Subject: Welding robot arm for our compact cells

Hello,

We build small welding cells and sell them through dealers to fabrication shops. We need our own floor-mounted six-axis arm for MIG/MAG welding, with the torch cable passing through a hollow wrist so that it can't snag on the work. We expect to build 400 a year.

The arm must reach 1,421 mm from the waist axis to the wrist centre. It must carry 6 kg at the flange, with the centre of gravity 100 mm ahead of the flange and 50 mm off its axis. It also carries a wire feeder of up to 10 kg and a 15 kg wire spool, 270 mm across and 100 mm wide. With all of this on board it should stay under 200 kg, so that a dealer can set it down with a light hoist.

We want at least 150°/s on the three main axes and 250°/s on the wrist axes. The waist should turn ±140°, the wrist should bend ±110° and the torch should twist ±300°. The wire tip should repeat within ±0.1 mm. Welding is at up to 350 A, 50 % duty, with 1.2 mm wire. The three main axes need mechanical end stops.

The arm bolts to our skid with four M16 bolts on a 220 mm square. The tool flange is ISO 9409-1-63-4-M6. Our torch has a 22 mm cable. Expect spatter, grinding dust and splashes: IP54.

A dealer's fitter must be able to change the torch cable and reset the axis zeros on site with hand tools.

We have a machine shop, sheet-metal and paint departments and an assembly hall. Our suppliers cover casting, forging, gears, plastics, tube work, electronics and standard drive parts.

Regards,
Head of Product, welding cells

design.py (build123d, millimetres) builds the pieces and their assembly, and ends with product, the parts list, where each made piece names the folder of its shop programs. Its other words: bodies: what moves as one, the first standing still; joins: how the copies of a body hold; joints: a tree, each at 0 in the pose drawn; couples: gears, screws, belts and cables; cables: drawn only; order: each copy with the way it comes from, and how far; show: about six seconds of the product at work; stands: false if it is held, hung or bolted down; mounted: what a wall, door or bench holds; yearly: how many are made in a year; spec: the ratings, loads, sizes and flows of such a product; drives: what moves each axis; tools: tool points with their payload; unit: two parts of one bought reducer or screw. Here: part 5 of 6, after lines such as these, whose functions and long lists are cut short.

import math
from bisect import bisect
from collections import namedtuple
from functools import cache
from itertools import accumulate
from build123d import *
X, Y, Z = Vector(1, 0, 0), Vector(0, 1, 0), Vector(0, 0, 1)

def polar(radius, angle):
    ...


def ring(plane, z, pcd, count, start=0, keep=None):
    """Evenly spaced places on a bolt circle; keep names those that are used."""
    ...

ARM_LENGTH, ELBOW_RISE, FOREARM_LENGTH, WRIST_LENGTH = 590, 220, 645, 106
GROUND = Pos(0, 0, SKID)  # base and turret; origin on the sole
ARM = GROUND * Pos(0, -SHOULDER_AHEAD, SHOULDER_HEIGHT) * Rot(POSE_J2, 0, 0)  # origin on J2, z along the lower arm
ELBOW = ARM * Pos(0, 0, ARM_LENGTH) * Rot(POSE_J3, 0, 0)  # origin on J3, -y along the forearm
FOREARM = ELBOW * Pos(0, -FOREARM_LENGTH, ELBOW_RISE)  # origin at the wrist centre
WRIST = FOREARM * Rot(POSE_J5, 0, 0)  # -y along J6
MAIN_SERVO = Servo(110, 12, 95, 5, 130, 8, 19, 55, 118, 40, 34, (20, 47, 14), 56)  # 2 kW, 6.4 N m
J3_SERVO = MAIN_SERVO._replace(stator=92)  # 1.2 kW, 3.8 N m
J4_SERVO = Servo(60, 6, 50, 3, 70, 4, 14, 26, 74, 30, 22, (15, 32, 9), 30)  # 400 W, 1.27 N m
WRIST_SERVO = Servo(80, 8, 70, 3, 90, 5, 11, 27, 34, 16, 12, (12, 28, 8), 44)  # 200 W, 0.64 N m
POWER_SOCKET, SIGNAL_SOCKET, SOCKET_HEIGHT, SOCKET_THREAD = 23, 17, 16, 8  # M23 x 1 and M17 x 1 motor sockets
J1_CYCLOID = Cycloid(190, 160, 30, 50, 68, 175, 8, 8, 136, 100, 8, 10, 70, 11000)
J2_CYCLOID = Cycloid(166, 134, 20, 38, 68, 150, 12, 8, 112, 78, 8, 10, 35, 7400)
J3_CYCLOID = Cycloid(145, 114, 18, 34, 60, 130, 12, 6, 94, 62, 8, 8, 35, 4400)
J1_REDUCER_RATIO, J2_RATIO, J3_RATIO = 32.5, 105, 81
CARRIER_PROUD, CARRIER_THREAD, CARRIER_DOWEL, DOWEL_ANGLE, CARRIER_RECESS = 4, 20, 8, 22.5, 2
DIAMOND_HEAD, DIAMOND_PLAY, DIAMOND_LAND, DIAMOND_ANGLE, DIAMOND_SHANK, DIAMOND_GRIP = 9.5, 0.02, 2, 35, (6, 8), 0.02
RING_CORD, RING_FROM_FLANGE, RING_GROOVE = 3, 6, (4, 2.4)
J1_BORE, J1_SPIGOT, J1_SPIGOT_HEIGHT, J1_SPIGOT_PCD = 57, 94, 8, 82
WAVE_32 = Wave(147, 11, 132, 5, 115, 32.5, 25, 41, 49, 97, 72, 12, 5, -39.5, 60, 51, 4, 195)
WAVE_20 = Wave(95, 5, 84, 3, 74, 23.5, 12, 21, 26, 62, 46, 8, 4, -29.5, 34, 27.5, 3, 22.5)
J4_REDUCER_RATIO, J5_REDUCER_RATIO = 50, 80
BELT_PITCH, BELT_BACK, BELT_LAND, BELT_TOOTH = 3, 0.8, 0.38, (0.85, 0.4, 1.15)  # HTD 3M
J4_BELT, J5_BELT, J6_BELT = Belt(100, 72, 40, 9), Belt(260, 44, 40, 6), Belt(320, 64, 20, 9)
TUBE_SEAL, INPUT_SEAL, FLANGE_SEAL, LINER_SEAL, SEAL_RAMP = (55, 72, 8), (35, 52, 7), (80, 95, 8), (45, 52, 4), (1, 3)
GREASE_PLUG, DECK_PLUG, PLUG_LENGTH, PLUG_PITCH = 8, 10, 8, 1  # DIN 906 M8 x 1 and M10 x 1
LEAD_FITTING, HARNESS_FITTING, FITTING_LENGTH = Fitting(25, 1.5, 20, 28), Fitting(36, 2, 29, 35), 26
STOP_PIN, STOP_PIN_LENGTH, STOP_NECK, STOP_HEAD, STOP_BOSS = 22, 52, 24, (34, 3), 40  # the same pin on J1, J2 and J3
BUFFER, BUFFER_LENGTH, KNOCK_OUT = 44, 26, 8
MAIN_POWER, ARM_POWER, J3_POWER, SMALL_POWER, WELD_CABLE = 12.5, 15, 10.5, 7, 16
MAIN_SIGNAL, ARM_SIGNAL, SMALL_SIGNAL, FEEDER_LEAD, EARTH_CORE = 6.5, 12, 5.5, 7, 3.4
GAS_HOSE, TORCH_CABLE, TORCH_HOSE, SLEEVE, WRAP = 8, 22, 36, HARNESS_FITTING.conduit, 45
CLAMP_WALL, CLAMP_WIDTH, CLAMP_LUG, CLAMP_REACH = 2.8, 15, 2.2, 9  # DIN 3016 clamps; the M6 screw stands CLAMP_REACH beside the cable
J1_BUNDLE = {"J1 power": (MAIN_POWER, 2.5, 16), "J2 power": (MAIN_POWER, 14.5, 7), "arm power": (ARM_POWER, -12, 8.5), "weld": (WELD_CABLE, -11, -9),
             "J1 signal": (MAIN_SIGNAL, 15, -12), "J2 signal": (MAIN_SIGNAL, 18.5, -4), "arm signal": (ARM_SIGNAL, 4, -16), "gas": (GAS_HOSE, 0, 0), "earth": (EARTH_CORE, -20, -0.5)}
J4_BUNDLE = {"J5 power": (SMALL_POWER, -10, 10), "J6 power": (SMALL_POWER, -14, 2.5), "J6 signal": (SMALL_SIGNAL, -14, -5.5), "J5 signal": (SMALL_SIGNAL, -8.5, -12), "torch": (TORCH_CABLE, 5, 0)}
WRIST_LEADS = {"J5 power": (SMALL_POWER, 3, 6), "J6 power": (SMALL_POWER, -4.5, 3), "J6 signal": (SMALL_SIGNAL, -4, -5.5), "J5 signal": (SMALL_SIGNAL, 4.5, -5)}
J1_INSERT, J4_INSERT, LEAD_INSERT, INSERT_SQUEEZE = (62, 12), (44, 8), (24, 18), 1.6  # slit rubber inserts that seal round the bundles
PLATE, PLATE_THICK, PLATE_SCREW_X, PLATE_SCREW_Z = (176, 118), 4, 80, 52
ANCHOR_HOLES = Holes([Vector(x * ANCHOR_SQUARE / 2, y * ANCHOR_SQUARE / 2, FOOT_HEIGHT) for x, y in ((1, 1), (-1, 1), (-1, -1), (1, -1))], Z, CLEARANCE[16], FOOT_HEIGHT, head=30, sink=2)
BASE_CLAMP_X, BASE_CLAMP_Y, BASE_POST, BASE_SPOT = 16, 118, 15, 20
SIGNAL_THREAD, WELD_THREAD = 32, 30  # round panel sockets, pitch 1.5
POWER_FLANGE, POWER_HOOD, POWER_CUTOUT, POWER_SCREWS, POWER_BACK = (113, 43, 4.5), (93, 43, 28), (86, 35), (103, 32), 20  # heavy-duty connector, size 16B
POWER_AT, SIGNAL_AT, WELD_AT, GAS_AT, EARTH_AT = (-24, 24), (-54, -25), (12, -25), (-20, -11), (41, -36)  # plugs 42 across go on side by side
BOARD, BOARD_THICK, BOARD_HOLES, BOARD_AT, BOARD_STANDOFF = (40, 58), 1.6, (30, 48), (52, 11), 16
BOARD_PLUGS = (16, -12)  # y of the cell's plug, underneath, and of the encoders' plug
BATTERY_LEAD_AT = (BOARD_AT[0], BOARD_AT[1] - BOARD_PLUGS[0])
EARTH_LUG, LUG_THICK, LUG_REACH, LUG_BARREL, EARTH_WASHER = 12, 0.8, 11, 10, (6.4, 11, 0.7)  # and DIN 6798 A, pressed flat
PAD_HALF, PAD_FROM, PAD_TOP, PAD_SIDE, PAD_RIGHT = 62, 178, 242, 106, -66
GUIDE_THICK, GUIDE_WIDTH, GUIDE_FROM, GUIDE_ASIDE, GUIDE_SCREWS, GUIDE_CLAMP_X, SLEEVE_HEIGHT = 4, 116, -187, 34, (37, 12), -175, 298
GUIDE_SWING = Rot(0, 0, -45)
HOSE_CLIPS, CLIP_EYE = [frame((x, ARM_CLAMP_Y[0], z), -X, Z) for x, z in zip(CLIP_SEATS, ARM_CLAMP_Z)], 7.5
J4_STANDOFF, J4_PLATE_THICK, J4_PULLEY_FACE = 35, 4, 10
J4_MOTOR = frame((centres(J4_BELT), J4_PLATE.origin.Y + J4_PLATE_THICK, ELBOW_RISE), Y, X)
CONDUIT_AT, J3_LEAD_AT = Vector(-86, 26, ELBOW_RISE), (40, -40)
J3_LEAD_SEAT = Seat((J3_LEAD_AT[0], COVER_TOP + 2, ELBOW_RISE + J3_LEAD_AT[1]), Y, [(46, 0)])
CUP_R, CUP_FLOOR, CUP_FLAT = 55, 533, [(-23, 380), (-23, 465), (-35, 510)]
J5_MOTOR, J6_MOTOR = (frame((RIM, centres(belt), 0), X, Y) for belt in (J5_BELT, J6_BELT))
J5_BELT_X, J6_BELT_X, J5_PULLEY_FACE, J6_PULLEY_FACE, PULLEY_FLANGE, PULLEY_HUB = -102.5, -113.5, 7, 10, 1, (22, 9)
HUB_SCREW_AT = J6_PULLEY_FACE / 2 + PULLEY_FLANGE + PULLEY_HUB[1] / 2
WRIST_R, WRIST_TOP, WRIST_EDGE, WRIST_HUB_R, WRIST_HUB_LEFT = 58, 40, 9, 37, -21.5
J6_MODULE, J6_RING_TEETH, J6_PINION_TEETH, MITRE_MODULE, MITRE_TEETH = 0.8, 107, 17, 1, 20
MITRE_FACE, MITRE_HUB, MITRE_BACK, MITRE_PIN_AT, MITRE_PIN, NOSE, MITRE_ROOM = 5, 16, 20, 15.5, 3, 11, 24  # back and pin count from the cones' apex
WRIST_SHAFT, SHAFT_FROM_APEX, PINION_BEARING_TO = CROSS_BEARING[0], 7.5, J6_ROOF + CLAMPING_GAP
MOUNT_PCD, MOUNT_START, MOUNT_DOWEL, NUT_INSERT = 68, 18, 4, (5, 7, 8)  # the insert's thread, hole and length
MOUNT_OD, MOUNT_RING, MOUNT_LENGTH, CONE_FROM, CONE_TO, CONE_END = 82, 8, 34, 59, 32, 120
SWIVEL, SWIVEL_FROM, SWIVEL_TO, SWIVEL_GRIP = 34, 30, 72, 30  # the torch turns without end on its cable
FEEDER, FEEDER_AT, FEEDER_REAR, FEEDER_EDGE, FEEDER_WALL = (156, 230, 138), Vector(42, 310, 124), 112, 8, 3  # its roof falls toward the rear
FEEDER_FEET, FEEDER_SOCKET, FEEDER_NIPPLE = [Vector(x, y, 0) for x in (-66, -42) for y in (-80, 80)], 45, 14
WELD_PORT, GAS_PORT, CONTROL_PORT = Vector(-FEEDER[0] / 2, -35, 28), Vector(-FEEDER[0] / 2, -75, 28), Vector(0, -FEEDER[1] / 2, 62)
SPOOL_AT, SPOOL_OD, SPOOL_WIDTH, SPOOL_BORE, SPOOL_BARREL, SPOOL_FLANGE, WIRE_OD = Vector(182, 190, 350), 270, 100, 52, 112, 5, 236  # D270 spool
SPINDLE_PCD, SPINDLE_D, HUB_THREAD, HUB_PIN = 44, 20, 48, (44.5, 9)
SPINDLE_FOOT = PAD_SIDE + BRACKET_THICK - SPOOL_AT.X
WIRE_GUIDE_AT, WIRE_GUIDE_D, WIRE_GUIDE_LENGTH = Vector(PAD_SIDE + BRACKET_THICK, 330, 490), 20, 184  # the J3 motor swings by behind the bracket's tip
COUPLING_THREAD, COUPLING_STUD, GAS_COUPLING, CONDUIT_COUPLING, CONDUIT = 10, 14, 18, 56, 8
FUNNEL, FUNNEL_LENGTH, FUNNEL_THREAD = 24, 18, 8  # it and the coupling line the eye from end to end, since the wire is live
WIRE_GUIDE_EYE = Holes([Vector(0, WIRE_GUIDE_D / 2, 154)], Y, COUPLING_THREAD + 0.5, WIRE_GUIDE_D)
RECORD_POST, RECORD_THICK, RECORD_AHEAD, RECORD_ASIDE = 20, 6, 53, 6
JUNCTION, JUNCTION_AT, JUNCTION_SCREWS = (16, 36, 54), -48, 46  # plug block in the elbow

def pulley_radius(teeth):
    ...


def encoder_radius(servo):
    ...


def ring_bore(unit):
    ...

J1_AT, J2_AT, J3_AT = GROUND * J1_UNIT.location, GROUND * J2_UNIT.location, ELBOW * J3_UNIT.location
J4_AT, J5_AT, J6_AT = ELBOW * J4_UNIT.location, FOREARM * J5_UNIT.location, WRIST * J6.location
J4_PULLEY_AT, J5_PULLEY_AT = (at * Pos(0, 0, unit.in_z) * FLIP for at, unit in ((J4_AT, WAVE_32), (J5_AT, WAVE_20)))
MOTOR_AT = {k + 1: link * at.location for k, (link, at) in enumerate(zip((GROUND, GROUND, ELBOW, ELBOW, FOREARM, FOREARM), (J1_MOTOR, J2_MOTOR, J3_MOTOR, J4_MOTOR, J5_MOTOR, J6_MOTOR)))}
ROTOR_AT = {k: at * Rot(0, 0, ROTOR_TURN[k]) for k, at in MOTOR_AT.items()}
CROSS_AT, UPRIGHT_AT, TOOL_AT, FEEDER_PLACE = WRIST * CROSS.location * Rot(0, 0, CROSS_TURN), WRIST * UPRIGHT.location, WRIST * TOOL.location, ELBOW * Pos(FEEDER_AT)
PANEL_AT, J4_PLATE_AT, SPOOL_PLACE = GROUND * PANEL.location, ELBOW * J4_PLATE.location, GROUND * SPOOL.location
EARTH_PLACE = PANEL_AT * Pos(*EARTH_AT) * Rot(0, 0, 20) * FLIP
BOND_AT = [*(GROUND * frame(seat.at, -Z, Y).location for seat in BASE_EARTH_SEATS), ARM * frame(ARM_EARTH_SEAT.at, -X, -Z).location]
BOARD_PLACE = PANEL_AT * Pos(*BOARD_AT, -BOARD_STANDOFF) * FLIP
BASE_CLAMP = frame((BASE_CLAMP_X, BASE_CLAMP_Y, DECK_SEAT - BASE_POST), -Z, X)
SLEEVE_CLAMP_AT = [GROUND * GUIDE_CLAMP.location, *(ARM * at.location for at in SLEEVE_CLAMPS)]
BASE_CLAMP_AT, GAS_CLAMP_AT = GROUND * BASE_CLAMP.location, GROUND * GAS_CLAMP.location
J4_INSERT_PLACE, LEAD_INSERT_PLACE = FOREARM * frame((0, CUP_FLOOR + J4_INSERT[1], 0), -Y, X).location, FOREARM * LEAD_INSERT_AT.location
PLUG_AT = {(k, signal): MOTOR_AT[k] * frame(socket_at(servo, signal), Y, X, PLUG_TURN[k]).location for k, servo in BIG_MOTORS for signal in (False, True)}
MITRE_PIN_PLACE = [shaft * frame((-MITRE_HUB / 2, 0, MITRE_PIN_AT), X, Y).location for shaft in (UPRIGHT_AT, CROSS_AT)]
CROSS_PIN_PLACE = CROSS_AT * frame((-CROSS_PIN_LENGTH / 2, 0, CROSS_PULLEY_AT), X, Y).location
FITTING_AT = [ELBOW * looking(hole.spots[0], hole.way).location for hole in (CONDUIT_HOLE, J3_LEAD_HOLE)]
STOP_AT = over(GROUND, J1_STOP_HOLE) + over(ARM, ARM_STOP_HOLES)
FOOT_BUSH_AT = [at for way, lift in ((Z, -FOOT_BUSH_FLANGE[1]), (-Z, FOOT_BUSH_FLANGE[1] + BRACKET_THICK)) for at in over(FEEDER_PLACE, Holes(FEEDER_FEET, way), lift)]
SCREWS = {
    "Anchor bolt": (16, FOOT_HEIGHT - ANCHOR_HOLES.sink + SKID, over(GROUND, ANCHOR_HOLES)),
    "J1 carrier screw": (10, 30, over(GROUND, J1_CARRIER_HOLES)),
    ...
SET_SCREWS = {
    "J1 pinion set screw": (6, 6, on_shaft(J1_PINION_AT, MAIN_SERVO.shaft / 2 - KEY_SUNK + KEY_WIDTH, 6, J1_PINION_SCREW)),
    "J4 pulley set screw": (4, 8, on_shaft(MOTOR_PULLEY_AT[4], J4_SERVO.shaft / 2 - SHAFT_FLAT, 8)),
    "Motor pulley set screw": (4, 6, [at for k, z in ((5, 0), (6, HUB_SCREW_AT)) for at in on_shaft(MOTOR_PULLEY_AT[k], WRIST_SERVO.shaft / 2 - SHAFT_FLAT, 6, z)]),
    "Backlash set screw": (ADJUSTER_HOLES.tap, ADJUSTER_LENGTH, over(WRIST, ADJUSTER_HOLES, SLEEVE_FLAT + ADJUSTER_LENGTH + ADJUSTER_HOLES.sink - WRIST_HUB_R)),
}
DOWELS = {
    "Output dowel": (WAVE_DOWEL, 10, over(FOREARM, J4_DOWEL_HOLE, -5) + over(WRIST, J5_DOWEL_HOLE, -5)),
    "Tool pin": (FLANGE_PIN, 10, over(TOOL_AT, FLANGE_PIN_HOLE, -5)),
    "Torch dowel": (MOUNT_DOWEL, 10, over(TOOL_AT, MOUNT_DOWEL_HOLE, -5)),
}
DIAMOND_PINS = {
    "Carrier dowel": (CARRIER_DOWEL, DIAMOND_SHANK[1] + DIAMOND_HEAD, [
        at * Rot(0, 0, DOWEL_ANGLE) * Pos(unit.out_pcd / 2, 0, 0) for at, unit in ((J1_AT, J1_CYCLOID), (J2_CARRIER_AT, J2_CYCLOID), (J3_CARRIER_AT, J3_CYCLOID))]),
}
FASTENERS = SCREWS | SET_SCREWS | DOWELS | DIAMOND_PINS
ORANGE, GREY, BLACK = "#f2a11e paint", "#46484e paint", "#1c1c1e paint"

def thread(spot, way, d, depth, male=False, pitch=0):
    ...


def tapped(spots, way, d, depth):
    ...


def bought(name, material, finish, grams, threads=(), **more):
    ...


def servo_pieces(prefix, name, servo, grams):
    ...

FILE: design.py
def cycloid_pieces(axis, name, unit):
    wheel = tapped(ring(Plane.XY, unit.length + J1_SPIGOT_HEIGHT, J1_SPIGOT_PCD, 6), Z, 5, 7.2) * (unit is J1_CYCLOID)
    return {f"{axis} reducer case": bought(name, "alloy steel", "blackened steel", 0.34 * unit.grams),
            f"{axis} reducer carrier": bought(name, "alloy steel", "blackened steel", 0.48 * unit.grams, tapped(ring(Plane.XY, 0, unit.out_pcd, unit.out_screws), -Z, unit.out_screw, CARRIER_THREAD)),
            f"{axis} reducer input": bought(name, "alloy steel", "steel", 0.07 * unit.grams, wheel), f"{axis} main bearing": bought(name, "bearing steel", "steel", 0.052 * unit.grams),
            f"{axis} output seal": bought(name, "rubber NBR", "black rubber", 0.006 * unit.grams),
            f"{axis} O-ring": bought(f"O-ring {ring_bore(unit):.0f} x {RING_CORD}, NBR 70", "rubber NBR", "black rubber", 4)}


def wave_pieces(axis, name, unit, grams):
    return {f"{axis} reducer housing": bought(name, "alloy steel", "blackened steel", grams[0]),
            f"{axis} reducer output": bought(name, "bearing steel", "steel", grams[1], tapped(ring(Plane.XY, unit.out_z, unit.out_pcd, unit.out_screws), Z, unit.out_screw, 1.5 * unit.out_screw + 1)),
            f"{axis} reducer input": bought(name, "alloy steel", "steel", grams[2], tapped(ring(Plane.XY, unit.in_z, unit.in_pcd, 6), -Z, unit.in_screw, 1.5 * unit.in_screw))}


def pulley_piece(teeth, bore, belt, screw, grams, hub=False):
    r = PULLEY_HUB[0] / 2 if hub else pulley_radius(teeth)
    return bought(f"timing pulley HTD 3M, {teeth} teeth, {belt.width} mm belt, bore {bore}", "aluminium 6061", "aluminium", grams,
                  [thread((r, 0, HUB_SCREW_AT * hub), X, screw, r - bore / 2)] if screw else [])


def bearing_pieces(prefix, name, outer, inner):
    return {f"{prefix} {side} ring": bought(name, "bearing steel", "ground steel", grams) for side, grams in (("outer", outer), ("inner", inner))}


def seal_piece(size, grams):
    return bought("rotary shaft seal {} x {} x {}, type A, nbr".format(*size), "rubber", "black rubber", grams)


def clamp_piece(d, grams):
    return bought(f"rubber-lined cable clamp DIN 3016, {d} mm, band {CLAMP_WIDTH}, M6", "steel and rubber", "black rubber", grams)


def insert_piece(kind, size, bundle, grams):
    return bought(f"slit multi-hole {kind} insert {size[0]} x {size[1]}, for {len(bundle)} cables", "rubber", "black rubber", grams, flexible=True)


def fitting_piece(size, grams):
    name = f"conduit fitting M{size.thread} x {size.pitch}, with a multi-hole insert that grips and seals"
    return bought(name, "PA6", "black plastic", grams, [thread((0, 0, 0), Z, size.thread, 9, True, size.pitch)])


def plug_piece(m, grams):
    return bought(f"taper screw plug DIN906 M{m}x1, steel, hexagon socket {m // 2}", "steel", "blackened steel", grams, [thread((0, 0, 0), Z, m, PLUG_LENGTH, True, PLUG_PITCH)])


def belt_piece(belt):
    name = f"timing belt round-tooth 3 mm, {belt.width} wide, endless, {belt.teeth * BELT_PITCH} long, {belt.teeth} teeth"
    return bought(name, "rubber", "black rubber", round(belt.teeth * belt.width / 150, 1), flexible=True)


def standoff_piece(m, length, stud, grams):
    lower = thread((0, 0, 0), Z, m, stud, True) if stud else thread((0, 0, 0), -Z, m, 2 * m + 1)
    return bought(f"hexagon standoff M{m} x {length}" + f" + {stud}" * bool(stud), "steel", "zinc steel", grams, [thread((0, 0, length), Z, m, 2 * m + 1), lower])


def socket_piece(name, d, material, finish, grams):
    return bought(f"{name}, M{d} x 1.5 panel mount", material, finish, grams, [thread((0, 0, 0), Z, d, 14, True, 1.5)])


TORCH = "robot MIG/MAG torch 350 A, air-cooled, 35 degree neck, with collision sensor mount and endless-rotation cable coupling"
FEEDER_UNIT, SPOOL_HOLDER, WIRE_SPOOL = "robot MIG/MAG feed unit 24 V 80 W with gas valve", "wire spool hub with drag brake", "welding wire ER70S-6 1.2 mm on a D270 spool, 15 kg"
BOUGHT = {
    **servo_pieces("Main motor", "AC servo motor 110 flange, 2 kW, 6.4 N m, 200 V 11 A, with shaft oil seal, thermal protector, 24 V brake and 17-bit absolute encoder", MAIN_SERVO, 8200),
    **servo_pieces("J3 motor", "AC servo motor 110 flange, 1.2 kW, 3.8 N m, 200 V 6 A, with thermal protector, 24 V brake and 17-bit absolute encoder", J3_SERVO, 6200),
    **servo_pieces("J4 motor", "AC servo motor 60 flange, 400 W, 1.27 N m, 200 V 2.8 A, with thermal protector, 24 V brake and 17-bit absolute encoder", J4_SERVO, 1750),
    **servo_pieces("Wrist motor", "flat AC servo motor 80 flange, 200 W, 0.64 N m, 200 V 1.6 A, with thermal protector, 24 V brake and 17-bit absolute encoder", WRIST_SERVO, 1400),
    **cycloid_pieces("J1", f"cycloidal reducer, hollow, 412 N m, {J1_REDUCER_RATIO} to 1, with angular-contact main bearings", J1_CYCLOID),
    **cycloid_pieces("J2", f"cycloidal reducer, 550 N m, {J2_RATIO} to 1, with angular-contact main bearings", J2_CYCLOID),
    **cycloid_pieces("J3", f"cycloidal reducer, 245 N m, {J3_RATIO} to 1, with angular-contact main bearings", J3_CYCLOID),
    **wave_pieces("J4", f"hollow-shaft strain wave gear with dowelled output, size 32, bore {WAVE_32.bore}, ratio {J4_REDUCER_RATIO}, 53 N m", WAVE_32, (2900, 820, 400)),
    **wave_pieces("J5", f"flat hollow-shaft strain wave gear with dowelled output, size 20, ratio {J5_REDUCER_RATIO}, 24 N m", WAVE_20, (730, 170, 90)),
    "J4 belt": belt_piece(J4_BELT), "J5 belt": belt_piece(J5_BELT), "J6 belt": belt_piece(J6_BELT),
    "J4 motor pulley": pulley_piece(J4_BELT.motor, J4_SERVO.shaft, J4_BELT, 4, 31), "J5 motor pulley": pulley_piece(J5_BELT.motor, WRIST_SERVO.shaft, J5_BELT, 4, 25),
    "J6 motor pulley": pulley_piece(J6_BELT.motor, WRIST_SERVO.shaft, J6_BELT, 4, 12, True), "Cross pulley": pulley_piece(J6_BELT.driven, WRIST_SHAFT, J6_BELT, 0, 90),
    "Mitre gear": bought(f"mitre gear module {MITRE_MODULE}, {MITRE_TEETH} teeth, bore {WRIST_SHAFT}, case-hardened, lapped as a pair, with pin hole", "alloy steel", "blackened steel", 15),
    "Mitre pin": bought("slotted spring pin ISO 8752 3 x 16, heavy duty, 6.32 kN", "spring steel", "oiled spring steel", 0.5, flexible=True),
    "Cross pulley pin": bought("slotted spring pin ISO 8752 3 x 24, heavy duty, 6.32 kN", "spring steel", "oiled spring steel", 0.8, flexible=True),
    "Mitre shim": bought("shim rings DIN 988 25 x 35 x 0.5, as leaves of 0.1, 0.15 and 0.25", "steel", "steel", 1.8),
    **{f"{prefix} bearing {side} ring": {"bought": f"BEARING {size}"} for prefix, size in (("Cross", 688), ("Pinion", 608)) for side in ("inner", "outer")},
    **bearing_pieces("Flanged bearing", "flanged ball bearing F608, 8 x 22 x 7", 10, 3), **bearing_pieces("Wheel bearing", "thin section bearing 70 x 90 x 10, radial, 12 kN", 90, 45),
    **bearing_pieces("J6 bearing", "crossed roller bearing 70 x 100 x 13, split outer ring, 27.7 kN", 199.7, 150.3),
    "Tube seal": seal_piece(TUBE_SEAL, 30), "Input seal": seal_piece(INPUT_SEAL, 18), "Flange seal": seal_piece(FLANGE_SEAL, 34), "Liner seal": seal_piece(LINER_SEAL, 4),
    "Stop buffer": bought(f"polyurethane tube spring {BUFFER} x {STOP_NECK} x {BUFFER_LENGTH}, 92 Shore A", "rubber PU", "black rubber", 33),
    "Motor key": bought("parallel key DIN6885 A 6 x 6 x 25, steel C45", "steel", "steel", 7),
    "Grease nipple": bought("grease nipple M6, DIN 71412 A, straight", "steel", "zinc steel", 3, [thread((0, 0, 0), Z, 6, 5.5, True)]),
    "Gas coupling": bought(f"push-in gas coupling M10 for {GAS_HOSE} mm hose, 10 bar", "brass", "nickel", 18, [thread((0, 0, 0), Z, COUPLING_THREAD, COUPLING_STUD, True)]),
    "Conduit coupling": bought("insulating wire conduit coupling M10 with cable grip and bend sleeve", "PA6", "black plastic", 12,
                               [thread((0, 0, 0), Z, COUPLING_THREAD, WIRE_GUIDE_D + FUNNEL_THREAD, True)]),
    "Wire funnel": bought("insulating wire inlet nut M10 with ceramic funnel", "PA6 and alumina", "black plastic", 7, [thread((0, 0, 0), -Z, COUPLING_THREAD, FUNNEL_THREAD + 0.5)]),
    "Feeder bush": bought("insulating shoulder washer M6, 16 x 2, neck 9 x 3.5", "PA6", "white plastic", 0.5),
    "Disc insert": bought("knurled press-in insert M5 x 8 for thermosets", "brass", "brass", 1.3, [thread((0, 0, NUT_INSERT[2]), Z, NUT_INSERT[0], NUT_INSERT[2])]),
    "Grease plug": plug_piece(GREASE_PLUG, 2.5), "Deck plug": plug_piece(DECK_PLUG, 4),
    "Hose clip": bought(f"push-mount hose clip for a 6.8 mm hole in a wall to 11 mm, and an {GAS_HOSE} mm hose", "PA6", "black plastic", 1),
    "Torch cable grommet": bought(f"rubber membrane grommet for a 40 mm hole, pierced for a {TORCH_CABLE} mm cable, 3 mm panel", "rubber", "black rubber", 10, flexible=True),
    "J1 cable insert": insert_piece("membrane", J1_INSERT, J1_BUNDLE, 17), "J4 cable insert": insert_piece("membrane", J4_INSERT, J4_BUNDLE, 7),
    "Wrist lead insert": insert_piece("sealing", LEAD_INSERT, WRIST_LEADS, 7),
    "Base clamp": clamp_piece(WRAP, 30), "Sleeve clamp": clamp_piece(SLEEVE, 25), "Gas hose clamp": clamp_piece(GAS_HOSE, 9),
    "Conduit fitting": fitting_piece(LEAD_FITTING, 22), "Harness fitting": fitting_piece(HARNESS_FITTING, 32),
    "Power plug": bought("angled motor plug M23, 6 poles, keyed, 630 V 30 A", "zinc", "nickel", 130, [thread((0, 0, 0), Z, POWER_SOCKET, SOCKET_THREAD, pitch=1)]),
    "Encoder plug": bought("angled encoder plug M17, 8 poles, keyed", "zinc", "nickel", 60, [thread((0, 0, 0), Z, SIGNAL_SOCKET, SOCKET_THREAD, pitch=1)]),
    "Power socket": bought("heavy-duty connector size 16B, IP65 bulkhead housing, modular insert of 9 poles 40 A, 24 poles 10 A and earth", "aluminium and PC", "grey plastic", 290),
    "Signal socket": socket_piece("circular connector, IP65, 52 poles, keyed, 60 V 5 A", SIGNAL_THREAD, "zinc", "nickel", 100),
    "Welding socket": socket_piece("insulated welding cable socket for a 13 mm pin, 70 mm2, 400 A", WELD_THREAD, "brass in PA6", "black plastic", 130),
    "Socket nut": bought("panel nut M32 x 1.5", "brass", "nickel", 14, [thread((0, 0, 6), Z, SIGNAL_THREAD, 6, pitch=1.5)]),
    "Welding socket nut": bought("panel nut M30 x 1.5", "PA6", "black plastic", 2, [thread((0, 0, 6), Z, WELD_THREAD, 6, pitch=1.5)]),
    "Earth lug": bought("right-angle crimp lug M6 for the 2.5 mm2 earth core, toothed", "copper", "tin", 2), "Earth nut": {"bought": "ISO4032 M6"}, "Guide clamp nut": {"bought": "ISO4032 M6"},
    "Bonding washer": bought("serrated lock washer DIN6798 A M6, 11 x 0.7, zinc steel", "spring steel", "zinc steel", 0.3),
    "Feeder washer": {"bought": "ISO7089 M6"}, "Disc washer": {"bought": "ISO7089 M6"},
    "Pinion bearing washer": bought("large or penny washer ISO7093 M4, 12 x 1, zinc steel", "steel", "zinc steel", 0.8),
    "Battery box": bought("encoder battery box, 3.6 V lithium thionyl chloride primary cell ER14505, with lead and plug", "ABS", "black plastic", 32),
    "Plug block": bought("harness plug block, keyed plugs for four motors, brakes and encoders", "PA6", "grey plastic", 40),
    "Board standoff": standoff_piece(3, BOARD_STANDOFF, 0, 3), "J4 post": standoff_piece(5, J4_STANDOFF, 8, 14), "Record board post": standoff_piece(5, RECORD_POST, 7, 8),
    "Base post": standoff_piece(6, BASE_POST, 8, 9),
    "Torch ring": bought(TORCH, "aluminium", "aluminium", 100), "Torch mount": bought(TORCH, "aluminium", BLACK, 520), "Torch neck": bought(TORCH, "copper and stainless steel", "stainless steel", 380),
    "Gas nozzle": bought(TORCH, "copper", "nickel", 100), "Contact tip": bought(TORCH, "copper", "copper", 20), "Torch swivel": bought(TORCH, "brass", "brass", 210),
    "Feeder case": bought(FEEDER_UNIT, "steel and ABS", "#2e2f33 paint", 2200, tapped(FEEDER_FEET, -Z, 6, 10)), "Feeder drive": bought(FEEDER_UNIT, "aluminium and steel", "aluminium", 2600),
    "Feed roll": bought(FEEDER_UNIT, "tool steel", "steel", 90), "Pressure roll": bought(FEEDER_UNIT, "tool steel", "steel", 90),
    "Feeder socket": bought(FEEDER_UNIT, "brass", "nickel", 380),
    "Spool spindle": bought(SPOOL_HOLDER, "steel", "blackened steel", 870, tapped(ring(Plane.XY, SPINDLE_FOOT, SPINDLE_PCD, 3), -Z, 6, 12)),
    "Spool hub": bought(SPOOL_HOLDER, "PA6", "black plastic", 260, [thread((0, 0, SPOOL_WIDTH + 18), Z, HUB_THREAD, 19, True, 3)]),
    "Spool nut": bought("spool retaining nut M48 x 3", "PA6", "black plastic", 35, [thread((0, 0, SPOOL_WIDTH + 16), Z, HUB_THREAD, 16, pitch=3)]),

    "Spool": bought(WIRE_SPOOL, "PS", "white plastic", 700), "Welding wire": bought(WIRE_SPOOL, "steel", "copper", 15000),
    **{name: {"bought": f"ISO4762 M{m}x{length}", "finish": "blackened steel"} for name, (m, length, _) in SCREWS.items()},
    **{name: {"bought": f"ISO4026 M{m}x{length}"} for name, (m, length, _) in SET_SCREWS.items()},
    **{name: {"bought": f"ISO2338 {d}x{length}"} for name, (d, length, _) in DOWELS.items()},
    **{name: bought(f"shouldered diamond locating pin, hardened and ground: shank {DIAMOND_SHANK[0]} r6 x {DIAMOND_SHANK[1]}, head {d} f6 x {DIAMOND_HEAD}", "tool steel", "ground steel", 4.5)
       for name, (d, _, _) in DIAMOND_PINS.items()},
}
COUNT = {**{name: len(row[2]) for name, row in FASTENERS.items()}, "Board standoff": 4, "J4 post": 4, "Record board post": 2, "Hose clip": 2, "Deck plug": 4,
         "J1 main bearing": 2, "J2 main bearing": 2, "J3 main bearing": 2, "Cross bearing outer ring": 3, "Cross bearing inner ring": 3, "Pinion bearing washer": 2, "Disc insert": 4,
         "Disc washer": 4, "Feeder bush": 8, "Feeder washer": 4, "Mitre pin": 2, "Mitre shim": 2}


def each(names):
    """Copies by name: all of a piece, or the one whose number is given."""
    return [copy for name in names.split(", ") for copy in ([name] if name[-2] == "-" else [f"{name}-{k + 1}" for k in range(COUNT.get(name, 1))])]


MOTORS = {1: ("Main motor", 1), 2: ("Main motor", 2), 3: ("J3 motor", 1), 4: ("J4 motor", 1), 5: ("Wrist motor", 1), 6: ("Wrist motor", 2)}


def motor(axis):
    """A motor's parts that stand still."""
    name, k = MOTORS[axis]
    return f"{name} stator-{k}, {name} brake-{k}, {name} encoder-{k}, {name} bearing-{2 * k - 1}, {name} bearing-{2 * k}" + f", {name} seal-{k}" * (name == "Main motor")


def rotor(axis):
    return "{} rotor-{}".format(*MOTORS[axis])


def case(axis):
    return f"J{axis} reducer case, J{axis} main bearing, J{axis} output seal"


TORCH_PARTS, FEEDER_PARTS = "Torch ring, Torch mount, Torch neck, Gas nozzle, Contact tip", "Feeder case, Feeder drive, Feed roll, Pressure roll, Feeder socket"
BODIES = {
    "base": "Base, J1 reducer carrier",
    "turret": f"Turret, {case(1)}, J1 O-ring, J1 case screw, Wheel bearing outer ring, Tube seal, {motor(1)}, J1 motor screw, {motor(2)}, J2 motor screw, Power plug-1, Power plug-2, "
              f"Encoder plug-1, Encoder plug-2, Stop pin-1, Stop buffer-1, Grease nipple-1, Grease plug-1, Grease plug-2, Harness guide, Harness guide screw, {case(2)}, "
              "J2 O-ring, J2 case screw, Input seal-1, Spool bracket, Spool bracket screw, Wire guide, Wire guide screw, Conduit coupling, Wire funnel, Spool spindle, Spindle screw, "
              "Record board post, Record board, Record board screw, J1 cable insert, Sleeve clamp-1, Guide clamp screw, Guide clamp nut, Gas hose clamp, Gas clamp screw",
    "J1 input": "J1 reducer input, J1 wheel, J1 wheel screw, Wheel bearing inner ring",
    "J1 rotor": f"{rotor(1)}, Motor key-1, J1 pinion, J1 pinion set screw",
    "J2 rotor": f"{rotor(2)}, Motor key-2, J2 reducer input",
    "spool": "Spool hub, Spool nut, Spool, Welding wire",
    "lower arm": "Lower arm, J2 reducer carrier, J3 reducer carrier, J2 carrier screw, J3 carrier screw, Carrier dowel-2, Carrier dowel-3, J2 pressure ring, J3 pressure ring, "
                 "Grease nipple-2, Grease nipple-3, J2 cap, J3 cap, Cap screw, Hose clip, Stop pin-2, Stop pin-3, Stop buffer-2, Stop buffer-3, Sleeve clamp-2, Sleeve clamp-3, Arm clamp screw, "
                 "Earth lug-4, Bonding washer-3, Bonding screw-3",
    "elbow": f"Elbow, Elbow cover, Elbow cover screw, {case(3)}, J3 O-ring, J3 case screw, Input seal-2, {motor(3)}, J3 motor screw, Power plug-3, Encoder plug-3, J3 guard, Guard screw, "
             f"Harness fitting, Conduit fitting, Torch cable grommet, Grease plug-3, J4 reducer housing, J4 case screw, J4 post, J4 motor plate, J4 plate screw, {motor(4)}, J4 motor screw, "
             f"J4 belt, Plug block, Plug block screw, Feeder bracket, Feeder bracket screw, {FEEDER_PARTS}, Feeder bush, Feeder washer, Feeder screw",
    "J3 rotor": f"{rotor(3)}, Motor key-3, J3 reducer input",
    "J4 input": "J4 reducer input, J4 pulley, J4 pulley screw",
    "J4 rotor": f"{rotor(4)}, J4 motor pulley, J4 pulley set screw",
    "forearm": "Forearm, Forearm cover, Forearm cover screw, J4 reducer output, J4 output screw, Output dowel-1, J4 liner, J5 reducer housing, J5 case screw, Wrist motor plate-1, "
               f"Wrist motor plate-2, Motor plate screw, {motor(5)}, J5 motor screw, {motor(6)}, J6 motor screw, J5 belt, J6 belt, J4 cable insert, Wrist lead insert",
    "J5 input": "J5 reducer input, J5 pulley, J5 pulley screw",
    "J5 rotor": f"{rotor(5)}, J5 motor pulley, Motor pulley set screw-1",
    "J6 rotor": f"{rotor(6)}, J6 motor pulley, Motor pulley set screw-2",
    "wrist": "Wrist, J5 reducer output, J5 output screw, Output dowel-2, Cross sleeve, Cross bearing outer ring, Pinion bearing outer ring, Flanged bearing outer ring, Pinion bearing washer, "
             "Pinion bearing screw, J6 liner, J6 bearing outer ring, J6 retainer, Flange seal, Retainer screw, Grease plug-4, Grease plug-5, Pinion sleeve, Backlash set screw, Mitre shim",
    "J6 cross shaft": "Cross shaft, Cross pulley, Cross pulley pin, Mitre gear-2, Mitre pin-2, Cross bearing inner ring",
    "J6 pinion": "J6 pinion shaft, Mitre gear-1, Mitre pin-1, Pinion spacer, Pinion bearing inner ring, Flanged bearing inner ring",
    "tool": f"Tool flange, J6 ring gear, Ring gear screw, J6 bearing inner ring, Liner seal, Tool pin, Insulating disc, Disc insert, Torch dowel, Disc washer, Disc screw, {TORCH_PARTS}, Torch screw",
    "swivel": "Torch swivel",
}


def point(link, at=(0, 0, 0)):
    return list((link * Pos(Vector(at))).position)


def aim(link, way=Z):
    return list((Vector(point(link, way)) - link.position).normalized())


def hinge(name, on, moves, at, way=Z, limits=None, pose=0, **more):
    return {"name": name, "type": "hinge", "on": on, "moves": moves, "at": point(at), "axis": aim(at, way), **({"range": [v - pose for v in limits]} if limits else {}), **more}


def put(names, link=None, way=Z, travel=0):
    copies = [names] if names[0] == "@" else each(names)
    return {"put": copies, **({"from": aim(link, way), "travel": travel} if link else {})}


def drive_in(name, only=slice(None)):
    """Screws or dowels, along their own axes."""
    _, length, places = FASTENERS[name]
    return {"put": each(name)[only], "from": aim(places[only][0]), "travel": length + 2}


def group(name, link, way, travel, *steps):
    """Built on the bench, then put in as one."""
    return [{"group": name, "steps": [s for step in steps for s in (step if isinstance(step, list) else [step])]}, put("@" + name, link, way, travel)]


def one(k):
    return slice(k - 1, k)


def keyed_motor(axis):
    return [put(f"{motor(axis)}, {rotor(axis)}"), put(f"Motor key-{axis}", ROTOR_AT[axis], X, 10)]


def plugs(axis):
    return [put(f"Power plug-{axis}", PLUG_AT[axis, False], Z, 12), put(f"Encoder plug-{axis}", PLUG_AT[axis, True], Z, 12)]


def reducer(axis):
    return [put(f"{case(axis)}, J{axis} reducer carrier, J{axis} reducer input"), put(f"J{axis} O-ring", {1: J1_AT, 2: J2_AT, 3: J3_AT}[axis], Z, 45)]


def wave(axis):
    return put(f"J{axis} reducer housing, J{axis} reducer output, J{axis} reducer input")


def bearing(name, link, way, travel, k=1):
    return put(f"{name} outer ring-{k}, {name} inner ring-{k}", link, way, travel)


def stop(k):
    """The buffer goes over the spigot, and the pin is pressed home."""
    return group(f"J{k} stop", STOP_AT[k - 1], Z, STOP_PIN_LENGTH + 3, put(f"Stop pin-{k}"), put(f"Stop buffer-{k}", STOP_AT[k - 1], -Z, 85))


def bond(k):
    return [put(f"Earth lug-{k + 1}", BOND_AT[k - 1], Z, 10), put(f"Bonding washer-{k}", BOND_AT[k - 1], Z, 10), drive_in("Bonding screw", one(k))]


def wrist_motor(axis):
    k = axis - 4
    return group(f"J{axis} motor set", MOTOR_AT[axis], -Z, 70, put(f"{motor(axis)}, {rotor(axis)}"), put(f"Wrist motor plate-{k}", MOTOR_AT[axis], -Z, 30), drive_in(f"J{axis} motor screw"),
                 put(f"J{axis} motor pulley", MOTOR_AT[axis], -Z, 30), drive_in("Motor pulley set screw", one(k)))


# The endless belts are slipped over their pulleys while the motor is pushed in along its slots, and then drawn taut
ORDER = [
    put("Base"), put("J1 cable tube", GROUND, Z, 70), put("Tube bush", GROUND, -Z, 10), put("Deck plug", GROUND, Z, 10), drive_in("Carrier dowel", one(1)),
    *group("turret set", GROUND, Z, 130,
           put("Turret"), put("Tube seal", GROUND, -Z, 80), bearing("Wheel bearing", GROUND, -Z, 70),
           group("J1 gearing", GROUND, -Z, 85, reducer(1), put("J1 wheel", GROUND, Z, 10), drive_in("J1 wheel screw")), drive_in("J1 case screw"),
           stop(1), put("Grease nipple-1", GROUND, Z, 10), put("Grease plug-1", GROUND, -Y, 12), put("Grease plug-2", GROUND, X, 10)),
    drive_in("J1 carrier screw"), put("Base post", GROUND, -Z, 10), put("Base clamp", GROUND, -Z, 10), drive_in("Base clamp screw"), *bond(1), *bond(2),
    *({"put": [copy], "path": [[0, 0, 50], [spot.X, 0, 0]]} for copy, spot in zip(each("Anchor bolt"), ANCHOR_HOLES.spots)), put("Stop block", GROUND, -Y, 20), drive_in("Stop block screw"),
    *group("connector set", PANEL_AT, Z, 45,
           put("Connector plate"), put("Power socket, Signal socket, Welding socket", PANEL_AT, Z, 20), drive_in("Power socket screw"),
           put("Socket nut, Welding socket nut, Gas coupling", PANEL_AT, -Z, 16),
           put("Board standoff", PANEL_AT, -Z, 10), drive_in("Standoff screw"), put("Battery board", PANEL_AT, -Z, 10), drive_in("Board screw"),
           put("Battery box", PANEL_AT, Z, 10), drive_in("Battery box screw"), drive_in("Earth screw"), put("Earth lug-1", PANEL_AT, -Z, 20), put("Earth nut", PANEL_AT, -Z, 20)),
    drive_in("Connector plate screw"),
    *group("J1 motor set", GROUND, Z, 65, keyed_motor(1), put("J1 pinion", GROUND, -Z, 40), drive_in("J1 pinion set screw")), drive_in("J1 motor screw"), *plugs(1),
    put("J1 cable insert", GROUND, Z, 15),
    *group("harness guide set", GROUND, Z, 20, put("Harness guide"), put("Sleeve clamp-1", SLEEVE_CLAMP_AT[0], Z, 10), drive_in("Guide clamp screw"), put("Guide clamp nut", SLEEVE_CLAMP_AT[0], -Z, 10)),
    drive_in("Harness guide screw"),
    put("Input seal-1", J2_AT, -Z, 75), *group("J2 gearing", J2_AT, -Z, 85, reducer(2)), drive_in("J2 case screw"),
    *group("J2 motor set", J2_AT, Z, 60, keyed_motor(2)), drive_in("J2 motor screw"), *plugs(2),
    *group("lower arm set", ARM, -X, 45, put("Lower arm"), drive_in("Carrier dowel", slice(1, 3)), stop(2), stop(3),
           put("Grease nipple-2, Grease nipple-3", ARM, -X, 65), put("Hose clip", ARM, -X, 18), put("Sleeve clamp-2, Sleeve clamp-3", ARM, -X, 10), drive_in("Arm clamp screw"), bond(3)),
    put("J2 pressure ring", ARM, -X, 65), drive_in("J2 carrier screw"),
    *group("elbow set", ELBOW, X, 40,
           put("Elbow"), put("Grease plug-3", ELBOW, -Z, 12), put("Input seal-2", J3_AT, -Z, 40), group("J3 gearing", J3_AT, -Z, 50, reducer(3)), drive_in("J3 case screw"),
           group("J4 gearing", J4_AT, Z, 70, wave(4), put("J4 pulley", J4_PULLEY_AT, Z, 10), drive_in("J4 pulley screw")), drive_in("J4 case screw"), put("J4 post", ELBOW, Y, 160),
           group("J4 motor set", ELBOW, Y, 140, put(f"{motor(4)}, {rotor(4)}"), put("J4 motor plate", ELBOW, -Y, 30), drive_in("J4 motor screw"), put("J4 motor pulley", ELBOW, -Y, 25),
                 drive_in("J4 pulley set screw"), put("Plug block", ELBOW, Y, 10), drive_in("Plug block screw")),
           {"put": each("J4 belt"), "in_place": "wound"}, drive_in("J4 plate screw"), put("Harness fitting", FITTING_AT[0], Z, 12)),
    put("J3 pressure ring", ARM, -X, 45), drive_in("J3 carrier screw"),
    *group("J3 motor set", J3_AT, Z, 60, keyed_motor(3)), drive_in("J3 motor screw"), *plugs(3), put("J3 guard", ELBOW, X, 85), drive_in("Guard screw"),
    *group("forearm set", FOREARM, -Y, 100,
           put("Forearm"), put("J4 liner", FOREARM, Y, 30), drive_in("Output dowel", one(1)),
           group("J5 gearing", J5_AT, Z, 50, wave(5), put("J5 pulley", J5_PULLEY_AT, Z, 10), drive_in("J5 pulley screw")), drive_in("J5 case screw")),
    drive_in("J4 output screw"), put("J4 cable insert", FOREARM, -Y, 10), put("Wrist lead insert", LEAD_INSERT_PLACE, Z, 22),
    *group("wrist set", WRIST, X, 75,
           put("Wrist"), drive_in("Output dowel", one(2)), put("J6 liner", J6_AT, Z, 45), put("Grease plug-4, Grease plug-5", J6_AT, -Z, 12),
           group("pinion set", UPRIGHT_AT, Z, 80, put("J6 pinion shaft"), bearing("Flanged bearing", UPRIGHT_AT, -Z, 50), put("Pinion spacer", UPRIGHT_AT, -Z, 40), put("Pinion sleeve", UPRIGHT_AT, -Z, 50),
                 bearing("Pinion bearing", UPRIGHT_AT, -Z, 25), put("Mitre gear-1", UPRIGHT_AT, -Z, 15), put("Mitre pin-1", MITRE_PIN_PLACE[0], Z, MITRE_HUB + 2)),
           put("Pinion bearing washer", J6_AT, Z, 35), drive_in("Pinion bearing screw"),
           group("spindle set", J6_AT, Z, 35, put("Tool flange"), drive_in("Tool pin"), put("Liner seal", J6_AT, -Z, 10), bearing("J6 bearing", J6_AT, -Z, 12),
                 put("J6 ring gear", J6_AT, -Z, 10), drive_in("Ring gear screw")),
           group("retainer set", J6_AT, Z, 30, put("J6 retainer"), put("Flange seal", J6_AT, Z, 10)), drive_in("Retainer screw"), drive_in("Backlash set screw"), put("Mitre shim-1", CROSS_AT, Z, 10),
           group("cross set", CROSS_AT, Z, 20, put("Cross sleeve"), bearing("Cross bearing", CROSS_AT, Z, 12, 3),
                 group("cross shaft set", CROSS_AT, -Z, 80, put("Cross shaft"), bearing("Cross bearing", CROSS_AT, -Z, 25, 2), bearing("Cross bearing", CROSS_AT, -Z, 20),
                       put("Mitre gear-2", CROSS_AT, -Z, 15), put("Mitre pin-2", MITRE_PIN_PLACE[1], Z, MITRE_HUB + 2))), put("Mitre shim-2", CROSS_AT, Z, 70)),
    drive_in("J5 output screw"), put("Cross pulley", CROSS_AT, Z, 15), put("Cross pulley pin", CROSS_PIN_PLACE, Z, 46),
    *wrist_motor(5), {"put": each("J5 belt"), "in_place": "wound"}, *wrist_motor(6), {"put": each("J6 belt"), "in_place": "wound"}, drive_in("Motor plate screw"),
    put("Forearm cover", FOREARM, -X, 35), drive_in("Forearm cover screw"),
    put("J2 cap, J3 cap", ARM, -X, 15), drive_in("Cap screw"),
    *group("elbow cover set", ELBOW, Y, 20, put("Elbow cover"), put("Torch cable grommet", ELBOW, Y, 10)), drive_in("Elbow cover screw"), put("Conduit fitting", FITTING_AT[1], Z, 12),
    *group("disc set", TOOL_AT, Z, 12, put("Insulating disc"), put("Disc insert", TOOL_AT, Z, 10), drive_in("Torch dowel")), put("Disc washer", TOOL_AT, Z, 14), drive_in("Disc screw"),
    put(f"{TORCH_PARTS}, Torch swivel", TOOL_AT, Z, 15), *(put(copy, TOOL_AT, Z, MOUNT_LENGTH + 10) for copy in each("Torch screw")),
    put("Feeder bracket", ELBOW, X, 20), drive_in("Feeder bracket screw"), *({"put": each("Feeder bush")[k:k + 4], "from": aim(FOOT_BUSH_AT[k]), "travel": 6} for k in (0, 4)),
    put(FEEDER_PARTS, ELBOW, Z, 20), put("Feeder washer", ELBOW, -Z, 6), drive_in("Feeder screw"),
    *group("spool bracket set", GROUND, X, 20, put("Spool bracket"), put("Spool spindle, Spool hub", GROUND, X, 10), drive_in("Spindle screw"), put("Wire guide", GROUND, X, 10), drive_in("Wire guide screw"),
           put("Conduit coupling", GROUND, Z, 30), put("Wire funnel", GROUND, -Z, 10), put("Gas hose clamp", GROUND, -X, 10), drive_in("Gas clamp screw")),
    drive_in("Spool bracket screw"), put("Spool, Welding wire", GROUND, X, 125), put("Spool nut", GROUND, X, 22),
    put("Record board post", GROUND, Z, 10), put("Record board", GROUND, -Y, 100), drive_in("Record board screw"),
]

# ---------------------------------------------------------------- Cables
LINKS = {"base": GROUND, "turret": GROUND, "lower arm": ARM, "elbow": ELBOW, "forearm": FOREARM, "wrist": WRIST, "swivel": TOOL_AT}


def via(body_name, at, way=None, link=None):
    """A place on a cable's way, in its link's frame; without a heading it follows its neighbours."""
    link = link or LINKS[body_name]
    return [body_name, point(link, at), way and aim(link, way)]


def headed(*places):
    """The places, each with its heading."""
    spots = [Vector(place[1]) for place in places]
    heading = [place[2] or list(((spots[k + 1] - spots[k]).normalized() + (spots[k] - spots[k - 1]).normalized()).normalized()) for k, place in enumerate(places)]
    return [[*place[:2], way] for place, way in zip(places, heading)]


def cable(d, *places, finish="black rubber"):
    return {"d": d, "finish": finish, "through": headed(*places)}


def earth_core(*places):
    return cable(EARTH_CORE, *places, finish="green and yellow plastic")


def backward(way):
    return [[name, spot, list(-Vector(heading))] for name, spot, heading in way[::-1]]


def bends(radius, *corners):
    """A way of straight runs, with an arc at each corner."""
    spots = [Vector(corner[1]) for corner in corners]
    runs = [(b - a).normalized() for a, b in zip(spots, spots[1:])]
    way = [(corners[0][0], spots[0], runs[0])]
    for corner, spot, a, b in zip(corners[1:], spots[1:], runs, runs[1:]):
        angle, axis = a.get_angle(b), Axis((0, 0, 0), a.cross(b))
        centre, steps = spot + (b - a).normalized() * radius / math.cos(math.radians(angle / 2)), math.ceil(angle / 46)
        spoke = spot - a * radius * math.tan(math.radians(angle / 2)) - centre
        way += [(corner[0], centre + spoke.rotate(axis, angle * k / steps), a.rotate(axis, angle * k / steps)) for k in range(steps + 1)]
    way.append((corners[-1][0], spots[-1], runs[-1]))
    kept = [place for place, after in zip(way[1:], way[2:]) if min((place[1] - other[1]).length for other in (way[0], after)) > 2]
    return [[name, list(spot), list(heading)] for name, spot, heading in (way[0], *kept, way[-1])]


def beside(way, offset):
    """The way of one cable of a bundle, which starts that far off the bundle's middle."""
    out, heading = [], Vector(way[0][2])
    for name, spot, onward in way:
        if (normal := heading.cross(Vector(onward))).length > 1e-6:
            offset = offset.rotate(Axis((0, 0, 0), normal), heading.get_angle(Vector(onward)))
        out.append([name, list(Vector(spot) + offset), onward])
        heading = Vector(onward)
    return out


def along(place, run):
    """A place that lies straight ahead of another, or behind it."""
    return [place[0], list(Vector(place[1]) + Vector(place[2]) * run), place[2]]


def step_over(start, end):
    """An S of two like arcs between two places with the same heading."""
    heading, chord = Vector(start[2]), Vector(end[1]) - Vector(start[1])
    return [start, [start[0], list(Vector(start[1]) + chord / 2), list(chord * (2 * chord.dot(heading) / chord.dot(chord)) - heading)], end]


def link_up(d, start, run, *corners):
    """From a place, straight on for run, then round corners at three diameters' radius. The last two items are the last run and the place where it ends."""
    *corners, last_run, end = corners
    return bends(3 * d, start, along(start, run), *corners, along(end, -last_run), end)


def in_j1(name):
    """A cable's way from the base's clamp through the J1 tube and the turret's insert."""
    return backward(beside(backward(J1_WAY), Vector(*J1_BUNDLE[name][1:])))


def through_j1(name, socket, depth, run, *onward):
    """A cable from its socket through J1, and on from there."""
    way = in_j1(name)
    return [*step_over(via("base", (*socket, -depth), -Z, PANEL_AT), way[0]), *way[1:-1], *link_up(J1_BUNDLE[name][0], way[-1], run, *onward)]


def in_lug(body_name, lug, way):
    return via(body_name, (LUG_REACH, 0, LUG_THICK), way, lug)


def into_earth_pole(y):
    return via("base", (POWER_AT[0] + 38, POWER_AT[1] + y, -POWER_DEPTH), Z, PANEL_AT)


def into_plug(body_name, axis, signal):
    r = (SIGNAL_SOCKET if signal else POWER_SOCKET) / 2 + 2.5
    return via(body_name, (3 * r, 0, r + 8), -X, PLUG_AT[axis, signal])


def in_clamp(body_name, clamp, d, y, way):
    return via(body_name, (0, y, d / 2 + CLAMP_WALL), way, clamp)


def round_shoulder(offset):
    """A cable's way in the shoulder's loop; offset gives its place at the harness guide."""
    return beside(SHOULDER_LOOP, Vector(point(GUIDE_SWING, offset)))


def in_sleeve(offset):
    """A cable's way in the sleeve. The bundle is laid round between the arm's clamps, which brings the weld cable to the outside at the elbow."""
    low, (_, first, up), (_, second, _) = round_shoulder(offset), *ARM_CLAMPS
    half_way, turned = ((Vector(low[-1][1]) - Vector(first)).rotate(Axis((0, 0, 0), up), lay) for lay in (SLEEVE_LAY / 2, SLEEVE_LAY))
    return headed(*low, ["lower arm", list((Vector(first) + Vector(second)) / 2 + half_way), None], *beside(ELBOW_LOOP, turned))


def up_arm(name, socket, depth, offset, leaves, *corners):
    """Through J1 into the sleeve, where offset gives its place, and with it round the shoulder, up the lower arm and over the elbow's loop, as far as it leaves.
    corners, over the harness guide, lead it round its neighbours."""
    way, height = in_sleeve(offset)[:leaves], SLEEVE_HEIGHT + offset.Z
    corners = [via("turret", (*corner, height), link=GROUND * GUIDE_SWING) for corner in corners]
    return [*through_j1(name, socket, depth, height - PAD_TOP, *corners, 20, way[0]), *way[1:]]


def into_block(y, z):
    """Through the harness fitting to the plug block."""
    return [via("elbow", (x, CONDUIT_AT.Y + y, CONDUIT_AT.Z + z), X) for x in (CONDUIT_AT.X - FITTING_LENGTH, BLOCK_SIDE)]


def down_forearm(name, *onward):
    """From the plug block in a loop through the elbow's neck, then through the J4 liner, beside the torch cable, and through two inserts into the beam."""
    (d, x, z), (_, u, v), (start, lane, rise) = J4_BUNDLE[name], WRIST_LEADS[name], J4_LOOPS[name]
    liner, wall = via("elbow", (x, 0, ELBOW_RISE + z), -Y), via("forearm", (u, v, 0), Z, LEAD_INSERT_PLACE)
    block = via("elbow", (JUNCTION_AT, start, ELBOW_RISE - JUNCTION[1] / 2), -Z)
    loop = [via("elbow", at) for at in ((lane, start, LOOP_HIGH), (lane, LOOP_FRONT, LOOP_HIGH), (lane, LOOP_FRONT, LOOP_LOW), (lane, rise - LOOP_LEAN, LOOP_LOW), (x, rise, ELBOW_RISE + z))]
    return cable(d, *bends(3 * SMALL_POWER + 1, block, along(block, 15), *loop, liner), via("forearm", (x, CUP_FLOOR + J4_INSERT[1], z), -Y), via("forearm", (x, CUP_FLOOR, z), -Y),
                 wall, along(wall, LEAD_INSERT[1]), *onward)


def into_encoder(at, z):
    return via("forearm", (-36, at.origin.Y + math.sqrt(encoder_radius(WRIST_SERVO) ** 2 - z * z), z), (0.3, -1, 0))


def past_j6_motor(side):
    """On past the J6 motor's encoder, toward the J5 motor."""
    return [via("forearm", (-49, J6_MOTOR.origin.Y + 37, side * 28), (0.7, -1, side * 1.3)), via("forearm", (-36, J6_MOTOR.origin.Y + 6, side * 39), -Y)]


def into_j5_stator():
    """Down between the two motors, into the J5 stator's slanting side."""
    return [via("forearm", (-46, J6_MOTOR.origin.Y - 30, 46)), via("forearm", J5_MOTOR.origin + (WRIST_SERVO.stator - 5, *polar(WRIST_SERVO.square / 2, 45)), (0, -1, -1))]


def into_feeder(port, way):
    return via("elbow", FEEDER_AT + port + way * FEEDER_WALL, way)


def through_clip(k):
    return [via("lower arm", HOSE_CLIPS[k].from_local_coords((x, 0, CLIP_EYE)), Z) for x in (-8, 8)]


def out_of_cover(d, start, run, place, *onward):
    """From the plug block out through the elbow cover's fitting."""
    mouth = via("elbow", Vector(J3_LEAD_SEAT.at) + (place[0], FITTING_LENGTH, place[1]), Y)
    way = link_up(d, via("elbow", (JUNCTION_AT, BLOCK_TOP, ELBOW_RISE + start), Y), run, Vector(J3_LEAD_SEAT.at).Y + FITTING_LENGTH - BLOCK_TOP - run - 12, mouth)
    return cable(d, *way[:-1], *(link_up(d, mouth, *onward) if len(onward) > 1 else [mouth, *onward]))


POWER_DEPTH = POWER_BACK - PLATE_THICK
BLOCK_TOP, BLOCK_SIDE, FEEDER_FRONT = J4_MOTOR.origin.Y + JUNCTION[2], JUNCTION_AT - JUNCTION[0] / 2, FEEDER_AT.Y - FEEDER[1] / 2
BUNDLE_LOW = BASE_CLAMP.origin.Z - WRAP / 2 - CLAMP_WALL
# All cables that pass a joint are torsion-rated, for 360 degrees a metre. Those through J1 twist over 460 or more, from the base's clamp to the sleeve's clamp or their plug,
# and sag in the base, which pays out what the outer ones need.
J1_WAY = [*bends(57, *(in_clamp("base", BASE_CLAMP_AT, WRAP, y, None) for y in (-CLAMP_WIDTH / 2, 21)), via("base", (0, 0, BUNDLE_LOW - 44)), via("turret", (0, 0, PAD_TOP - J1_INSERT[1]))),
          via("turret", (0, 0, PAD_TOP), Z)]
# The wrist motors' leads twist over 540 or more, and their loops pay out what winds round the torch cable. For each: y where it leaves the block, x of its lane, y where it has risen
J4_LOOPS = {"J5 power": (3, -13, 73), "J6 power": (12, -4, 64), "J6 signal": (20, 4, 55), "J5 signal": (28, 12, 47)}
LOOP_FRONT, LOOP_HIGH, LOOP_LOW, LOOP_LEAN = -43, 144, 96, 22
SLEEVE_START, SLEEVE_END = in_clamp("turret", SLEEVE_CLAMP_AT[0], SLEEVE, CLAMP_WIDTH / 2, -Y), via("elbow", CONDUIT_AT - X * (FITTING_LENGTH - 14), X)
ARM_CLAMPS, SHOULDER_BEND, ELBOW_BEND, SLEEVE_LAY = [in_clamp("lower arm", at, SLEEVE, 0, Y) for at in SLEEVE_CLAMP_AT[1:]], 125, 70, -81
# The sleeve is braided and bends with its cables. Its loop at the shoulder is 830 long between the clamps and keeps a radius of 3.5 diameters over J2's range; that at the elbow is 460 long.
SHOULDER_LOOP = bends(SHOULDER_BEND, SLEEVE_START, along(SLEEVE_START, 103), via("turret", (-477, 164, 175)), via("lower arm", (-298, 63, -34)), along(ARM_CLAMPS[0], -67), ARM_CLAMPS[0])
ELBOW_LOOP = bends(ELBOW_BEND, ARM_CLAMPS[1], along(ARM_CLAMPS[1], 163), via("elbow", (-191, -12, 50)), via("elbow", (-198, -65, 145)), along(SLEEVE_END, -78), SLEEVE_END)
WELD_WAY = up_arm("weld", WELD_AT, -2, Vector(0, -2.5, -8), -4, (-74, -34))  # it leaves the sleeve before the last bend
EARTH_WAY, EARTH_LOOP = in_j1("earth"), round_shoulder(Vector(0, 10, -8))  # it leaves the sleeve above the arm's first clamp
# The torch cable arches over the forearm. It lies free for 600 from the root ring to the wrist, and needs 593 to swing round a radius of 70 at either end of J5's range.
# Only its two ends are held, so the torch's swivel takes up the turning of J4 as well as that of J6.
HOSE_WAY = [(6, 426, 3), (4, 351, 26), (-13, 282, 67), (-35, 214, 97), (-42, 133, 84), (-20, 68, 45), (-6, 36, 25), (0, 8, -5)]
HOSE = [via("forearm", (J4_BUNDLE["torch"][1], 505, 0), -Y), *(via("forearm", at) for at in HOSE_WAY[:5]), *(via("wrist", at, link=FOREARM) for at in HOSE_WAY[5:]),
        via("wrist", (0, 0, WRIST_TOP), Z, J6_AT), via("swivel", (0, 0, SWIVEL_FROM - 2), Z)]
WIRE_EYE = WIRE_GUIDE_AT + X * WIRE_GUIDE_EYE.spots[0].Z + Z * WIRE_GUIDE_D / 2
CONDUIT_LOOP = [(274, 352, 607), (291, 482, 659), (313, 612, 668), (335, 800, 646), (360, 1100, 586), (340, 1310, 500), (255, 1280, 450), (185, 1150, 466), (118, 1005, 522), (58, 856, 594)]
GAS_SLACK = [(94, 246, 252), (88, 298, 234), (86, 340, 284), (86, 342, 420), (86, 302, 479), (78, 206, 484), (40, 82, 468)]  # it hangs inside the J3 motor's swing, and is paid out as J2 goes forward
# Rails, fused in the controller's cabinet or the welding source; the stop button opens the drives' main contactor, drops the brakes and stops the arc:
#   200 V three-phase from six servo drives, power socket; the drives limit each current at the joint's peak torque:
#     J1 and J2 11 A (22 and 28 peak), 4 x 2.5 mm2, and J3 6 A (15 peak), 4 x 1.5, all on 40 A poles and 30 A plugs; J4 2.8 A (8.4 peak), J5 and J6 1.6 A (4.8 peak), 4 x 0.5, on 10 A poles
#   24 V, 2.9 A from the brake outputs, power socket: two cores in each motor's power lead
#   protective earth, 2.5 mm2 from the power socket's earth pole: to the connector plate, to the base casting and from it to the lower arm; the other links through their motors' earth cores
#   5 V, 0.6 A from the drives' encoder inputs, signal socket: a shielded lead to each encoder, with 3.6 V, 0.3 mA from the battery board for its turn counter
#   24 V, 4 A from the welding source's feeder output, signal socket: feeder motor, gas valve, and the collision sensor's contact back to a safety input
#   34 V, 350 A at 50 % duty from the welding source, welding socket: 70 mm2 to the feeder, then the torch cable with wire, gas and the sensor's two cores
CABLES = [
    cable(MAIN_POWER, *through_j1("J1 power", POWER_AT, POWER_DEPTH, 102, via("turret", (-52, 50, 344)), 52, into_plug("turret", 1, False))),
    cable(MAIN_SIGNAL, *through_j1("J1 signal", (SIGNAL_AT[0] - 6, SIGNAL_AT[1] - 6), -2, 175, via("turret", (-30, 34, 417)), 39, into_plug("turret", 1, True))),
    cable(MAIN_POWER, *through_j1("J2 power", (POWER_AT[0] - 24, POWER_AT[1]), POWER_DEPTH, 88, 72, into_plug("turret", 2, False))),
    cable(MAIN_SIGNAL, *through_j1("J2 signal", (SIGNAL_AT[0] - 9, SIGNAL_AT[1] + 1), -2, 50, 80, into_plug("turret", 2, True))),
    cable(ARM_POWER, *up_arm("arm power", (POWER_AT[0] + 24, POWER_AT[1]), POWER_DEPTH, Vector(0, 8, 4.5), -2), *into_block(5.5, 3.5)),  # power and brakes of J3 to J6
    cable(ARM_SIGNAL, *up_arm("arm signal", (SIGNAL_AT[0] + 5, SIGNAL_AT[1] - 4), -2, Vector(0, -7, 7), -2, (-74, -22)), *into_block(-3.5, -7)),  # their encoders, and the feeder
    cable(WELD_CABLE, *WELD_WAY[:-1], *link_up(WELD_CABLE, WELD_WAY[-1], 14, via("elbow", (-188, 10, 258)), 120, into_feeder(WELD_PORT, X))),  # welding current
    cable(WRAP, *(in_clamp("base", BASE_CLAMP_AT, WRAP, y, Y) for y in (-CLAMP_WIDTH / 2, CLAMP_WIDTH / 2))),  # rubber wrap in the base's clamp
    cable(SLEEVE, *SHOULDER_LOOP, *ELBOW_LOOP, finish="#b4b7bc plastic"),  # the harness's sleeve
    earth_core(*link_up(EARTH_CORE, in_lug("base", EARTH_PLACE, Z), 46, 30, into_earth_pole(-8))),  # connector plate
    earth_core(*link_up(EARTH_CORE, in_lug("base", BOND_AT[0], Z), 70, via("base", (-52, 146, 23)), 36, into_earth_pole(-4))),  # base; it stays on when the plate is drawn out
    earth_core(*link_up(EARTH_CORE, in_lug("base", BOND_AT[1], Z), 34, via("base", (-30, 138, 56)), 13, EARTH_WAY[0]), *EARTH_WAY[1:-1], *link_up(EARTH_CORE, EARTH_WAY[-1], 14, 24, EARTH_LOOP[0]),
               *EARTH_LOOP[1:-1], *link_up(EARTH_CORE, EARTH_LOOP[-1], 16, 26, in_lug("lower arm", BOND_AT[2], -Z))),  # lower arm
    cable(4, via("base", (*BATTERY_LEAD_AT, PLATE_THICK), -Z, PANEL_AT), via("base", (*BATTERY_LEAD_AT, -BOARD_STANDOFF), -Z, PANEL_AT)),  # battery to its board
    cable(5, *link_up(5, via("base", (0, BOARD_PLUGS[1], BOARD_THICK), Z, BOARD_PLACE), 18, via("base", (16, 1, -36), link=PANEL_AT), via("base", (-34, 3, -36), link=PANEL_AT), 38,
                      via("base", (SIGNAL_AT[0], SIGNAL_AT[1] + 8.5, 2), Z, PANEL_AT))),  # board to the encoders' battery cores
    out_of_cover(J3_POWER, -12, 33, (0.5, -4.4), 33, 164, into_plug("elbow", 3, False)),
    out_of_cover(MAIN_SIGNAL, 6.5, 39, (4.2, 4), 24, 160, into_plug("elbow", 3, True)),
    out_of_cover(FEEDER_LEAD, -3, 47, (-3.2, 4.6), into_feeder(CONTROL_PORT, Y)),  # feeder
    cable(SMALL_POWER, *link_up(SMALL_POWER, via("elbow", (JUNCTION_AT, 30, ELBOW_RISE + JUNCTION[1] / 2), Z), 32, via("elbow", (10, 50, ELBOW_RISE + 64)), 24,
                                via("elbow", J4_MOTOR.origin + (0, J4_SERVO.stator - 10, J4_SERVO.square / 2 + 7), -Z))),  # J4 power and brake
    cable(SMALL_SIGNAL, *link_up(SMALL_SIGNAL, via("elbow", (JUNCTION_AT, BLOCK_TOP, ELBOW_RISE + 13), Y), 40, 46,
                                 via("elbow", J4_MOTOR.origin + (-0.87 * encoder_radius(J4_SERVO), 112, 0.5 * encoder_radius(J4_SERVO)), (0.87, 0, -0.5)))),  # J4 encoder
    down_forearm("J6 power", via("forearm", J6_MOTOR.origin + (WRIST_SERVO.stator, WRIST_SERVO.square / 2, 4), -Y)), down_forearm("J6 signal", into_encoder(J6_MOTOR, 5)),
    down_forearm("J5 power", *past_j6_motor(1), *into_j5_stator()), down_forearm("J5 signal", *past_j6_motor(-1), into_encoder(J5_MOTOR, -14)),
